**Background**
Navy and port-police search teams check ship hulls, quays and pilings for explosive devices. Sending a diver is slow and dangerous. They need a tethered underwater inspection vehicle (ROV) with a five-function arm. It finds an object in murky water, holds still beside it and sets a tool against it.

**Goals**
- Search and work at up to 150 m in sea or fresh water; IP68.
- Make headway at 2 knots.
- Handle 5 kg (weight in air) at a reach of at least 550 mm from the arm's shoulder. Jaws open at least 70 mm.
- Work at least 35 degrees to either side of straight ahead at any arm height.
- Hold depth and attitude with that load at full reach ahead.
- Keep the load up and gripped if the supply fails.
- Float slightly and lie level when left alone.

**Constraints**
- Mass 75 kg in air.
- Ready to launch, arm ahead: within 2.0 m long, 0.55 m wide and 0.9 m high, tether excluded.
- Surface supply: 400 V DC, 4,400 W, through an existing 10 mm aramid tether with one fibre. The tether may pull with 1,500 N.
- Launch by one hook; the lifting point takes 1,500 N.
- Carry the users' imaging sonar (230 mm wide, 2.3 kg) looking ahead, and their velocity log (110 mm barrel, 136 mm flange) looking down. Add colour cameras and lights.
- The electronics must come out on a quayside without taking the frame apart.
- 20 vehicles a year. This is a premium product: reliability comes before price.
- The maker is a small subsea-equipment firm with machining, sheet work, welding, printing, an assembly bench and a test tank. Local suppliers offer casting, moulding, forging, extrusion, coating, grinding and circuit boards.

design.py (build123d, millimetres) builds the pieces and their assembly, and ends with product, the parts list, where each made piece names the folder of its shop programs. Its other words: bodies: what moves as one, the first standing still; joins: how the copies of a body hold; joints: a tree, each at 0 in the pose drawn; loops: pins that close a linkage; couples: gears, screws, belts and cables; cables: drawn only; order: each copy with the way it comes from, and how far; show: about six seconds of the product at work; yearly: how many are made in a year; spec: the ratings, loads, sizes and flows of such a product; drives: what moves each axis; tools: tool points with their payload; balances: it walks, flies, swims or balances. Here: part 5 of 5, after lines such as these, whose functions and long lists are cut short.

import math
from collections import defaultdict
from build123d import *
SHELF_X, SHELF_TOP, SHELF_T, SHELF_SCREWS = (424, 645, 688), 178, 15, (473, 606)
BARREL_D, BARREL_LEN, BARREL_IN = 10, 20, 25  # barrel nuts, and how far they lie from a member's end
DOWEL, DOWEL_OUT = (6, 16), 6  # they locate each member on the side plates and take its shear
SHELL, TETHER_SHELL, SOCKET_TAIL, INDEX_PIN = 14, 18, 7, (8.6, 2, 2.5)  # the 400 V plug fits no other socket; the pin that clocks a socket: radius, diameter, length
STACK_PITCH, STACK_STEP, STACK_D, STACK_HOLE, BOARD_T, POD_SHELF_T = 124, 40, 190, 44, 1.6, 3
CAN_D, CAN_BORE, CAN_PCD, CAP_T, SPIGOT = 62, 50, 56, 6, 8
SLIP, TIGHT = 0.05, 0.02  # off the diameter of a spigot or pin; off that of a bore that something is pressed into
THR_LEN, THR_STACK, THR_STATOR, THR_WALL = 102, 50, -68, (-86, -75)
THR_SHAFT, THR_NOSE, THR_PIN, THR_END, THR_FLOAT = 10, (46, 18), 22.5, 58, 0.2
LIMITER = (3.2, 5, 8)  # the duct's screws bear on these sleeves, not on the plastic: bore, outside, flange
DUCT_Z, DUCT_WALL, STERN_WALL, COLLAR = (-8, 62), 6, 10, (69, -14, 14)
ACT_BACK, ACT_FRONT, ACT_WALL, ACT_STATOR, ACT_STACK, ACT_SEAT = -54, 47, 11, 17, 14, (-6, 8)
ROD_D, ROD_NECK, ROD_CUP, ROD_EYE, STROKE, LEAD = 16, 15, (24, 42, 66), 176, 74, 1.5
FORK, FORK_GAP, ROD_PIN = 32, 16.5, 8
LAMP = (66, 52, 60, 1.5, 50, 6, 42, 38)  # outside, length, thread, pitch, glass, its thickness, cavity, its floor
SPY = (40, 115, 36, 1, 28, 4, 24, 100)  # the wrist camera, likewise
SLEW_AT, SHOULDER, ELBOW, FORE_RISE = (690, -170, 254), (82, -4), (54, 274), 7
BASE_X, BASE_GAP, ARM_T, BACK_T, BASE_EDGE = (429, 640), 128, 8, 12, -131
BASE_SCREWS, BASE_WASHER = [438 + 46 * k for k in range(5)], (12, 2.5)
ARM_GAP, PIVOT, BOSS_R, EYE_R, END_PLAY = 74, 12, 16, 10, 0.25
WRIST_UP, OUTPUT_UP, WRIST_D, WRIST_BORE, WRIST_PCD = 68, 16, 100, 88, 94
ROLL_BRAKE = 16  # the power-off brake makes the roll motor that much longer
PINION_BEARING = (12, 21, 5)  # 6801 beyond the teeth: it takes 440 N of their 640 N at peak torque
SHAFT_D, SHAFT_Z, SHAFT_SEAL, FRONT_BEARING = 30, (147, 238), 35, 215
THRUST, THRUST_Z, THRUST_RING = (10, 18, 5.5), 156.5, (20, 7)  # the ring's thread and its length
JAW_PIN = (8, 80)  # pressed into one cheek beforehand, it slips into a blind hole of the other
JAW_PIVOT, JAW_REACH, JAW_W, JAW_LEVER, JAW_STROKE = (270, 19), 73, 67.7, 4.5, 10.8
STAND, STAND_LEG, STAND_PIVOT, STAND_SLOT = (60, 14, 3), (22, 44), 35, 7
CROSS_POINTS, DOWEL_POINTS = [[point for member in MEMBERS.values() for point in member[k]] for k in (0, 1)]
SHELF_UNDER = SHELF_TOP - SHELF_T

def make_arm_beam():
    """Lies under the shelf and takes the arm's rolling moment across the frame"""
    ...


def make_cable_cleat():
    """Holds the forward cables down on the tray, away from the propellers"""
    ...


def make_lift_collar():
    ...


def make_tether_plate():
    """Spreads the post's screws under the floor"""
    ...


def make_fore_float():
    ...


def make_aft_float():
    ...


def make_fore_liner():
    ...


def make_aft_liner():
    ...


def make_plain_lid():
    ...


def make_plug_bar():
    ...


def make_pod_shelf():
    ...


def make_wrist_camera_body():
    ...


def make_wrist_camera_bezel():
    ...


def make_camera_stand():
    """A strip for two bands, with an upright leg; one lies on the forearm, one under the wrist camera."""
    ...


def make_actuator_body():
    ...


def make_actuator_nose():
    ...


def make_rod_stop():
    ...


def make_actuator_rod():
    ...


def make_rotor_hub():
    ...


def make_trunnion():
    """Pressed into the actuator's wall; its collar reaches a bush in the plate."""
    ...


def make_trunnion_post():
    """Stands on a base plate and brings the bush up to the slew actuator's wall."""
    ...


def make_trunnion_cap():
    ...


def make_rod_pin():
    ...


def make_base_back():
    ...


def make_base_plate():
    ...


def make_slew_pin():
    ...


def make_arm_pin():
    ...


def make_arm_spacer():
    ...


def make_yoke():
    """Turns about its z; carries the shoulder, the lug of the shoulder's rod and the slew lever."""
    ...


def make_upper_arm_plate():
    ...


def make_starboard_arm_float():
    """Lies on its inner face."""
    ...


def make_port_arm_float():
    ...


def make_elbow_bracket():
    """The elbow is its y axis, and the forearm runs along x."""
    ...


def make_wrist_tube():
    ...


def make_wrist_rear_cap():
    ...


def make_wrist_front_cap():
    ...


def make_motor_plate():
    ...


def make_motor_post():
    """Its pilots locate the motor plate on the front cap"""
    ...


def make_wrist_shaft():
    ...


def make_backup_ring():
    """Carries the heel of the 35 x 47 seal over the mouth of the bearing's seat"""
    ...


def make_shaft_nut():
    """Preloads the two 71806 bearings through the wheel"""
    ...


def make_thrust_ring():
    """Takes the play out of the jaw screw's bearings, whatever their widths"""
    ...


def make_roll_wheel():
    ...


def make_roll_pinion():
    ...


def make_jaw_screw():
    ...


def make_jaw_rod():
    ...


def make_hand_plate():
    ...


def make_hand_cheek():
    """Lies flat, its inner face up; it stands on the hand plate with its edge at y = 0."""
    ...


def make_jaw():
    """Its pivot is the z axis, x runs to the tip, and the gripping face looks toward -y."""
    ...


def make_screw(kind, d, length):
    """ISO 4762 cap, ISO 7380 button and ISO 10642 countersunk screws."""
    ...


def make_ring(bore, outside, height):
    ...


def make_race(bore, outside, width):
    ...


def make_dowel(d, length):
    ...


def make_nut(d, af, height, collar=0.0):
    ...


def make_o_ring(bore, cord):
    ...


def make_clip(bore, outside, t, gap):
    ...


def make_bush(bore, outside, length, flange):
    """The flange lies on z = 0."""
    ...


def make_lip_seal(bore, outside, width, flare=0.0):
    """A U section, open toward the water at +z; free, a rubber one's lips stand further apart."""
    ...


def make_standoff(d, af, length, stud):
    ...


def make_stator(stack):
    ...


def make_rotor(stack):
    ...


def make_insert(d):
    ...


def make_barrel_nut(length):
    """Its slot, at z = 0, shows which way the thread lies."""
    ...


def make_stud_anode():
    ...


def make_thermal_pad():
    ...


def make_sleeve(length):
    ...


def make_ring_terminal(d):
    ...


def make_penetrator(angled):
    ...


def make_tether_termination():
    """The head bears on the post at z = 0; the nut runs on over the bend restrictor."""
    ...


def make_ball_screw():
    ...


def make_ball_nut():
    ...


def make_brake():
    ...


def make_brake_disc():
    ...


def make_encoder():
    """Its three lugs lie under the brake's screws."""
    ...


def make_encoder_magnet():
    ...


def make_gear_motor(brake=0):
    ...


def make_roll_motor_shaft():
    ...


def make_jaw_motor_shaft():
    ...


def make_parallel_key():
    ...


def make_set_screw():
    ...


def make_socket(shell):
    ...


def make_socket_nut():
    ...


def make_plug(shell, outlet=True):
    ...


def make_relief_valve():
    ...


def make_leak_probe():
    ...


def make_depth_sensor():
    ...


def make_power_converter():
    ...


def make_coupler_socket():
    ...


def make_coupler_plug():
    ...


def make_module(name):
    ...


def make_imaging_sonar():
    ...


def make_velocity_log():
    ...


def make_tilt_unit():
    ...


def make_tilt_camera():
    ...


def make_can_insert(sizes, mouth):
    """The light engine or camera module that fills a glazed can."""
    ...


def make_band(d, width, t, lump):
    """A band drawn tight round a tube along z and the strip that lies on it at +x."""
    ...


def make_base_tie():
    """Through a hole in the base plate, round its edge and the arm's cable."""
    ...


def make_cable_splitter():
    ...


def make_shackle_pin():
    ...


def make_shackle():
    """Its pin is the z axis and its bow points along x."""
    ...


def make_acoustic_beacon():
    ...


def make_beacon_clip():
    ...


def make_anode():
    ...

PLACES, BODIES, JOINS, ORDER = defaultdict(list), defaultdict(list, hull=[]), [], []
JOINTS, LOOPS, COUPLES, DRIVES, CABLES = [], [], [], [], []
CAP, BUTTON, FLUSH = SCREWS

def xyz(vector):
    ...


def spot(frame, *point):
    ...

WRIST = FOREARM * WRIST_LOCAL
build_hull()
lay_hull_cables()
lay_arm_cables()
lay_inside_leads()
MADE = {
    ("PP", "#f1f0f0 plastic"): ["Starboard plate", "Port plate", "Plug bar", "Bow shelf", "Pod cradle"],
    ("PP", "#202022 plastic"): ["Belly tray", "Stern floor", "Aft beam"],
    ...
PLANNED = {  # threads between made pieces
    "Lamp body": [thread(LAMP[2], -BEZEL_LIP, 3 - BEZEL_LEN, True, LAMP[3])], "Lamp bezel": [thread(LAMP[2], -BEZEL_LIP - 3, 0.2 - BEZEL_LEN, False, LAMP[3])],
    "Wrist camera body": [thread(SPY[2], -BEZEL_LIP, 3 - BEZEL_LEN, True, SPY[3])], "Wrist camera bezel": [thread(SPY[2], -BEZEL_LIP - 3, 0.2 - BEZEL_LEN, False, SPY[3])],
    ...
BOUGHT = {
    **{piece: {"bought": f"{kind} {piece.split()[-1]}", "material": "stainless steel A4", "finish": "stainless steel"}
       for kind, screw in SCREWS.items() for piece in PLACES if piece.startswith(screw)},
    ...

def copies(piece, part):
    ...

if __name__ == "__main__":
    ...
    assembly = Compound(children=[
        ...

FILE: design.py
        *copies("Pod shelf", make_pod_shelf()),  # Pod shelf
        *copies("Plain lid", make_plain_lid()),  # Plain lid
        *copies("Plug bar", make_plug_bar()),  # Plug bar
        *copies("Base back", make_base_back()),  # Base back
        *copies("Actuator body", make_actuator_body()),  # Actuator body
        *copies("Rotor hub", make_rotor_hub()),  # Rotor hub
        *copies("Actuator rod", make_actuator_rod()),  # Actuator rod
        *copies("Actuator nose", make_actuator_nose()),  # Actuator nose
        *copies("Trunnion", make_trunnion()),  # Trunnion
        *copies("Base plate", make_base_plate()),  # Base plate
        *copies("Trunnion post", make_trunnion_post()),  # Trunnion post
        *copies("Upper arm plate", make_upper_arm_plate()),  # Upper arm plate
        *copies("Arm spacer", make_arm_spacer()),  # Arm spacer
        *copies("Wrist tube", make_wrist_tube()),  # Wrist tube
        *copies("Camera stand", make_camera_stand()),  # Camera stand
        *copies("Wrist front cap", make_wrist_front_cap()),  # Wrist front cap
        *copies("Wrist shaft", make_wrist_shaft()),  # Wrist shaft
        *copies("Roll wheel", make_roll_wheel()),  # Roll wheel
        *copies("Jaw screw", make_jaw_screw()),  # Jaw screw
        *copies("Shaft nut", make_shaft_nut()),  # Shaft nut
        *copies("Motor plate", make_motor_plate()),  # Motor plate
        *copies("Roll pinion", make_roll_pinion()),  # Roll pinion
        *copies("Hand plate", make_hand_plate()),  # Hand plate
        *copies("Hand cheek", make_hand_cheek()),  # Hand cheek
        *copies("Jaw rod", make_jaw_rod()),  # Jaw rod
        *copies("Jaw", make_jaw()),  # Jaw
        *copies("Wrist rear cap", make_wrist_rear_cap()),  # Wrist rear cap
        *copies("Elbow bracket", make_elbow_bracket()),  # Elbow bracket
        *copies("Wrist camera body", make_wrist_camera_body()),  # Wrist camera body
        *copies("Wrist camera bezel", make_wrist_camera_bezel()),  # Wrist camera bezel
        *copies("Arm pin", make_arm_pin()),  # Arm pin
        *copies("Yoke", make_yoke()),  # Yoke
        *copies("Port arm float", make_port_arm_float()),  # Port arm float
        *copies("Starboard arm float", make_starboard_arm_float()),  # Starboard arm float
        *copies("Slew pin", make_slew_pin()),  # Slew pin
        *copies("Fore float", make_fore_float()),  # Fore float
        *copies("Fore liner", make_fore_liner()),  # Fore liner
        *copies("Aft float", make_aft_float()),  # Aft float
        *copies("Aft liner", make_aft_liner()),  # Aft liner
        *copies("Arm beam", make_arm_beam()),  # Arm beam
        *copies("Cable cleat", make_cable_cleat()),  # Cable cleat
        *copies("Lift collar", make_lift_collar()),  # Lift collar
        *copies("Tether plate", make_tether_plate()),  # Tether plate
        *copies("Rod stop", make_rod_stop()),  # Rod stop
        *copies("Trunnion cap", make_trunnion_cap()),  # Trunnion cap
        *copies("Motor post", make_motor_post()),  # Motor post
        *copies("Thrust ring", make_thrust_ring()),  # Thrust ring
        *copies("Backup ring", make_backup_ring()),  # Backup ring
        *copies("Thruster bearing outer ring", make_race(15.2, 26, 8)),  # Thruster bearing outer ring
        *copies("Thruster bearing inner ring", make_race(10, 15.1, 8)),  # Thruster bearing inner ring
        *copies("Thruster stator", make_stator(THR_STACK)),  # Thruster stator
        *copies("Thruster rotor", make_rotor(THR_STACK)),  # Thruster rotor
        *copies("Can O-ring", make_o_ring(46.5, 2)),  # Can O-ring
        *copies("Propeller shaft seal", make_lip_seal(THR_SHAFT, 22, 7)),  # Propeller shaft seal
        *copies("Drive pin", make_dowel(3, 24)),  # Drive pin
        *copies("Insert M5", make_insert(5)),  # Insert M5
        *copies("Insert M6", make_insert(6)),  # Insert M6
        *copies("Barrel nut 15", make_barrel_nut(SHELF_T)),  # Barrel nut 15
        *copies("Barrel nut 20", make_barrel_nut(BARREL_LEN)),  # Barrel nut 20
        *copies("Frame dowel", make_dowel(*DOWEL)),  # Frame dowel
        *copies("Limiter", make_bush(*LIMITER[:2], COLLAR[2] - CAP_T + 1, LIMITER[2])),  # Limiter
        *copies("Stud anode", make_stud_anode()),  # Stud anode
        *copies("Angled penetrator", make_penetrator(True)),  # Angled penetrator
        *copies("Thermal pad", make_thermal_pad()),  # Thermal pad
        *copies("Washer M8", make_ring(8.4, 16, 1.6)),  # Washer M8
        *copies("Lock nut M8", make_nut(8, 13, 6.8, 2.4)),  # Lock nut M8
        *copies("Velocity log", make_velocity_log()),  # Velocity log
        *copies("Shackle", make_shackle()),  # Shackle
        *copies("Shackle pin", make_shackle_pin()),  # Shackle pin
        *copies("Tether termination", make_tether_termination()),  # Tether termination
        *copies("Thin nut M20x1.5", make_nut(20, 30, 10)),  # Thin nut M20x1.5
        *copies("Imaging sonar", make_imaging_sonar()),  # Imaging sonar
        *copies("Penetrator", make_penetrator(False)),  # Penetrator
        *copies("Tilt unit", make_tilt_unit()),  # Tilt unit
        *copies("Tilt camera", make_tilt_camera()),  # Tilt camera
        *copies("Dome O-ring", make_o_ring(97, 2)),  # Dome O-ring
        *copies("LED light engine", make_can_insert(LAMP, 14)),  # LED light engine
        *copies("Lamp gasket", make_ring(LAMP[6] + 0.5, LAMP[4] - 0.5, 1)),  # Lamp gasket
        *copies("Lamp glass", make_ring(0, LAMP[4], LAMP[5])),  # Lamp glass
        *copies("Lamp O-ring", make_o_ring(49.5, 2)),  # Lamp O-ring
        *copies("Float sleeve 55", make_sleeve(55)),  # Float sleeve 55
        *copies("Wide washer M6", make_ring(6.4, 18, 1.6)),  # Wide washer M6
        *copies("Anode", make_anode()),  # Anode
        *copies("Anode lug", make_ring_terminal(6)),  # Anode lug
        *copies("Lock nut M6", make_nut(6, 10, 5.2, 1.8)),  # Lock nut M6
        *copies("Pod O-ring", make_o_ring(206.5, 3)),  # Pod O-ring
        *copies("Lid dowel", make_dowel(5, 16)),  # Lid dowel
        *copies("Bulkhead socket", make_socket(SHELL)),  # Bulkhead socket
        *copies("Tether socket", make_socket(TETHER_SHELL)),  # Tether socket
        *copies("Socket nut", make_socket_nut()),  # Socket nut
        *copies("Relief valve", make_relief_valve()),  # Relief valve
        *copies("Leak probe", make_leak_probe()),  # Leak probe
        *copies("Depth sensor", make_depth_sensor()),  # Depth sensor
        *copies("Earth lug", make_ring_terminal(4)),  # Earth lug
        *copies("Lock washer M4", make_ring(4.3, 8, 0.5)),  # Lock washer M4
        *copies("Standoff M4x40", make_standoff(4, 7, STACK_STEP, 8)),  # Standoff M4x40
        *copies("Controller", make_module("Controller")),  # Controller
        *copies("Fibre multiplexer", make_module("Fibre multiplexer")),  # Fibre multiplexer
        *copies("Inertial unit", make_module("Inertial unit")),  # Inertial unit
        *copies("Power converter", make_power_converter()),  # Power converter
        *copies("Coupler socket", make_coupler_socket()),  # Coupler socket
        *copies("Coupler plug", make_coupler_plug()),  # Coupler plug
        *copies("Pod face O-ring", make_o_ring(218, 3)),  # Pod face O-ring
        *copies("Cable plug", make_plug(SHELL)),  # Cable plug
        *copies("Tether plug", make_plug(TETHER_SHELL)),  # Tether plug
        *copies("Blank plug", make_plug(SHELL, False)),  # Blank plug
        *copies("Standoff M4x30", make_standoff(4, 7, 30, 8)),  # Standoff M4x30
        *copies("Actuator bearing outer ring", make_race(12.6, 22, 7)),  # Actuator bearing outer ring
        *copies("Actuator bearing inner ring", make_race(8, 12.5, 7)),  # Actuator bearing inner ring
        *copies("Bore circlip", make_clip(17.5, 23, 1, 5)),  # Bore circlip
        *copies("Actuator stator", make_stator(ACT_STACK)),  # Actuator stator
        *copies("Ball screw", make_ball_screw()),  # Ball screw
        *copies("Ball nut", make_ball_nut()),  # Ball nut
        *copies("Actuator rotor", make_rotor(ACT_STACK)),  # Actuator rotor
        *copies("Thin nut M8x1", make_nut(8, 13, 4)),  # Thin nut M8x1
        *copies("Brake", make_brake()),  # Brake
        *copies("Brake disc", make_brake_disc()),  # Brake disc
        *copies("Encoder", make_encoder()),  # Encoder
        *copies("Encoder magnet", make_encoder_magnet()),  # Encoder magnet
        *copies("Eye bush", make_race(ROD_PIN, 10, 12)),  # Eye bush
        *copies("Rod bush", make_race(ROD_D, 18, 12)),  # Rod bush
        *copies("Rod seal", make_lip_seal(ROD_D, 24, 5, 0.9)),  # Rod seal
        *copies("Trunnion bush", make_bush(10, 12, 7, 18)),  # Trunnion bush
        *copies("Cable splitter", make_cable_splitter()),  # Cable splitter
        *copies("Band clamp", make_band(WRIST_D, 12, 0.7, 9)),  # Band clamp
        *copies("Wrist bearing outer ring", make_race(34.3, 42, 7)),  # Wrist bearing outer ring
        *copies("Wrist bearing inner ring", make_race(30, 34.2, 7)),  # Wrist bearing inner ring
        *copies("Pinion bearing outer ring", make_race(15, *PINION_BEARING[1:])),  # Pinion bearing outer ring
        *copies("Pinion bearing inner ring", make_race(PINION_BEARING[0], 14.9, PINION_BEARING[2])),  # Pinion bearing inner ring
        *copies("Washer M4", make_ring(4.3, 9, 0.8)),  # Washer M4
        *copies("Wrist seal", make_lip_seal(SHAFT_SEAL, 47, 7)),  # Wrist seal
        *copies("Wrist O-ring", make_o_ring(84.5, 2)),  # Wrist O-ring
        *copies("Parallel key", make_parallel_key()),  # Parallel key
        *copies("Thrust bearing housing washer", make_race(THRUST[0] + 0.3, THRUST[1], THRUST[2] / 2)),  # Thrust bearing housing washer
        *copies("Thrust bearing shaft washer", make_race(THRUST[0], THRUST[1] - 0.3, THRUST[2] / 2)),  # Thrust bearing shaft washer
        *copies("Set screw M4x6", make_set_screw()),  # Set screw M4x6
        *copies("Roll gear motor", make_gear_motor(ROLL_BRAKE)),  # Roll gear motor
        *copies("Roll motor shaft", make_roll_motor_shaft()),  # Roll motor shaft
        *copies("Jaw gear motor", make_gear_motor()),  # Jaw gear motor
        *copies("Jaw motor shaft", make_jaw_motor_shaft()),  # Jaw motor shaft
        *copies("Jaw rod O-ring", make_o_ring(12.5, 2)),  # Jaw rod O-ring
        *copies("Cross pin", make_dowel(8, 35)),  # Cross pin
        *copies("Jaw bush", make_bush(JAW_PIN[0] + SLIP, 10, 10, 15)),  # Jaw bush
        *copies("Jaw pin", make_dowel(*JAW_PIN)),  # Jaw pin
        *copies("Standoff M2.5x10", make_standoff(2.5, 5, 10, 6)),  # Standoff M2.5x10
        *copies("Pivot bush", make_bush(PIVOT, 14, 12, 20)),  # Pivot bush
        *copies("Camera module", make_can_insert(SPY, 8)),  # Camera module
        *copies("Wrist camera gasket", make_ring(SPY[6] + 0.5, SPY[4] - 0.5, 1)),  # Wrist camera gasket
        *copies("Wrist camera glass", make_ring(0, SPY[4], SPY[5])),  # Wrist camera glass
        *copies("Wrist camera O-ring", make_o_ring(27.5, 2)),  # Wrist camera O-ring
        *copies("Cable tie", make_band(SPY[0], 4.8, 1.2, 4)),  # Cable tie
        *copies("Stand spacer", make_ring(5.3, 10, STAND[1] + 2 * STAND[2])),  # Stand spacer
        *copies("Lock nut M5", make_nut(5, 8, 4.7, 1.5)),  # Lock nut M5
        *copies("Wide washer M5", make_ring(5.3, 15, 1)),  # Wide washer M5
        *copies("Rod pin", make_rod_pin()),  # Rod pin
        *copies("E-clip", make_clip(7, 14, 0.9, 5.8)),  # E-clip
        *copies("Float sleeve 41", make_sleeve(41)),  # Float sleeve 41
        *copies("Base tie", make_base_tie()),  # Base tie
        *copies("Base washer", make_ring(5.3, *BASE_WASHER)),  # Base washer
        *copies("Base spacer", make_ring(5.3, 10, SLEW_AT[2] - BASE_GAP / 2 - ARM_T - SHELF_UNDER)),  # Base spacer
        *copies("Float sleeve 84", make_sleeve(84)),  # Float sleeve 84
        *copies("Float sleeve 40", make_sleeve(40)),  # Float sleeve 40
        *copies("Beacon clip", make_beacon_clip()),  # Beacon clip
        *copies("Acoustic beacon", make_acoustic_beacon()),  # Acoustic beacon
        *copies("Button screw M4x12", make_screw(BUTTON, 4, 12)),  # Button screw M4x12
        *copies("Button screw M5x10", make_screw(BUTTON, 5, 10)),  # Button screw M5x10
        *copies("Button screw M5x16", make_screw(BUTTON, 5, 16)),  # Button screw M5x16
        *copies("Button screw M5x20", make_screw(BUTTON, 5, 20)),  # Button screw M5x20
        *copies("Cap screw M2.5x6", make_screw(CAP, 2.5, 6)),  # Cap screw M2.5x6
        *copies("Cap screw M2.5x8", make_screw(CAP, 2.5, 8)),  # Cap screw M2.5x8
        *copies("Cap screw M2.5x25", make_screw(CAP, 2.5, 25)),  # Cap screw M2.5x25
        *copies("Cap screw M3x6", make_screw(CAP, 3, 6)),  # Cap screw M3x6
        *copies("Cap screw M3x10", make_screw(CAP, 3, 10)),  # Cap screw M3x10
        *copies("Cap screw M3x12", make_screw(CAP, 3, 12)),  # Cap screw M3x12
        *copies("Cap screw M3x14", make_screw(CAP, 3, 14)),  # Cap screw M3x14
        *copies("Cap screw M3x16", make_screw(CAP, 3, 16)),  # Cap screw M3x16
        *copies("Cap screw M4x8", make_screw(CAP, 4, 8)),  # Cap screw M4x8
        *copies("Cap screw M4x10", make_screw(CAP, 4, 10)),  # Cap screw M4x10
        *copies("Cap screw M4x12", make_screw(CAP, 4, 12)),  # Cap screw M4x12
        *copies("Cap screw M4x16", make_screw(CAP, 4, 16)),  # Cap screw M4x16
        *copies("Cap screw M4x45", make_screw(CAP, 4, 45)),  # Cap screw M4x45
        *copies("Cap screw M5x20", make_screw(CAP, 5, 20)),  # Cap screw M5x20
        *copies("Cap screw M5x30", make_screw(CAP, 5, 30)),  # Cap screw M5x30
        *copies("Cap screw M5x35", make_screw(CAP, 5, 35)),  # Cap screw M5x35
        *copies("Cap screw M5x50", make_screw(CAP, 5, 50)),  # Cap screw M5x50
        *copies("Cap screw M6x20", make_screw(CAP, 6, 20)),  # Cap screw M6x20
        *copies("Cap screw M6x35", make_screw(CAP, 6, 35)),  # Cap screw M6x35
        *copies("Cap screw M6x50", make_screw(CAP, 6, 50)),  # Cap screw M6x50
        *copies("Cap screw M6x55", make_screw(CAP, 6, 55)),  # Cap screw M6x55
        *copies("Cap screw M6x70", make_screw(CAP, 6, 70)),  # Cap screw M6x70
        *copies("Cap screw M6x90", make_screw(CAP, 6, 90)),  # Cap screw M6x90
        *copies("Cap screw M6x100", make_screw(CAP, 6, 100)),  # Cap screw M6x100
        *copies("Countersunk screw M3x10", make_screw(FLUSH, 3, 10)),  # Countersunk screw M3x10
        *copies("Countersunk screw M3x12", make_screw(FLUSH, 3, 12)),  # Countersunk screw M3x12
        *copies("Countersunk screw M5x16", make_screw(FLUSH, 5, 16)),  # Countersunk screw M5x16
        *copies("Countersunk screw M5x30", make_screw(FLUSH, 5, 30)),  # Countersunk screw M5x30
        *copies("Countersunk screw M6x30", make_screw(FLUSH, 6, 30)),  # Countersunk screw M6x30
        *copies("Countersunk screw M6x35", make_screw(FLUSH, 6, 35)),  # Countersunk screw M6x35
        *copies("Countersunk screw M6x50", make_screw(FLUSH, 6, 50)),  # Countersunk screw M6x50
        *copies("Countersunk screw M8x25", make_screw(FLUSH, 8, 25)),  # Countersunk screw M8x25
        *copies("Countersunk screw M12x40", make_screw(FLUSH, 12, 40)),  # Countersunk screw M12x40
    ])

THRUSTERS = [drive["joint"] for drive in DRIVES if drive["speed"] > 6000]
product = {
    "name": "Hull inspection ROV with a five-function arm",
    "yearly": 20,
    "pieces": {**{piece: {"folder": piece.lower().replace(" ", "_"), "material": material, "finish": finish, **({"threads": PLANNED[piece]} if piece in PLANNED else {})}
                  for (material, finish), pieces in MADE.items() for piece in pieces}, **BOUGHT},
    "bodies": dict(BODIES),
    "joins": JOINS,
    "joints": JOINTS,
    "loops": LOOPS,
    "couples": COUPLES,
    "drives": DRIVES,
    "tools": [{"on": "Hand plate-1", "at": xyz(spot(WRIST, OUTPUT_UP, 0, JAW_PIVOT[0] + 48)), "payload_kg": 5}],
    "balances": True,

    # 400 V, 11 A: surface supply with its fuse, insulation monitor, stop button and contactor (left out) -> tether -> hybrid socket -> coupler -> three converters.
    #   The stop button cuts every drive, and the brakes close.
    # 48 V, 35 A from each converter -> coupler -> two distribution boards; an outlet has three pins a pole, its own fuse (FEEDS), and the RS-485 bus.
    #   Board 1, two converters, 70 A; 55 A with all at peak: tunnel and two vertical thrusters (9.9 A each), slew (7.4 A),
    #   arm (16 A on two contacts a pole: shoulder, elbow, wrist, wrist camera), two lamps, sonar, dome camera.
    #   Board 2, one converter, 35 A; 31 A at peak: two stern and the aft vertical thruster (9.9 A each), velocity log, beacon, strobe.
    # 12 V, 3 A from each board's own converter: controller, fibre multiplexer, inertial unit and depth sensor; the two cameras through a resettable fuse each.
    # Signals: the controller's RS-485 bus enters board 2, and the link takes it to board 1. The tether's fibre, both cameras and the sonar end at the multiplexer,
    #   which the controller hangs on; so does the pod's leak probe. Each lid has its earth stud.
    # Each thruster, actuator and wrist motor has a drive board in its own housing: three phases of 10 A with a shunt, by which it holds the current to its motor's peak;
    #   inputs for Hall sensors, encoder, temperature and leak; a brake output, and its own 5 V. Slew, shoulder and elbow read their stroke from absolute encoders.
    "cables": CABLES,
    "order": ORDER,
    "show": [{"light": True, "move": {name: 1080 for name in THRUSTERS} | {"camera tilt": 25, "jaw screw": -2400}, "seconds": 1},
             {"move": {name: 2880 for name in THRUSTERS} | {"slew": 42, "shoulder": 55, "elbow": -10, "roll": 90}, "seconds": 1.8},
             {"move": {name: 3960 for name in THRUSTERS} | {"elbow": 25, "jaw screw": 0}, "seconds": 1},
             {"move": {name: 5400 for name in THRUSTERS} | {"slew": -15, "shoulder": 25, "elbow": -35, "roll": 270, "camera tilt": -25}, "seconds": 1.4},
             {"move": {name: 6480 for name in THRUSTERS} | {"slew": 0, "shoulder": 0, "elbow": 0, "roll": 360, "camera tilt": 0}, "seconds": 1}],
    "spec": {"grams": 75000, "volts": 400, "watts": 4400, "ip": 68,
             "loads": [{"on": "Lift gusset-1", "newtons": 1500, "way": [0, 0, 1]}, {"on": "Tether post-1", "newtons": 1500, "way": [-1, 0, 0]}]},
}
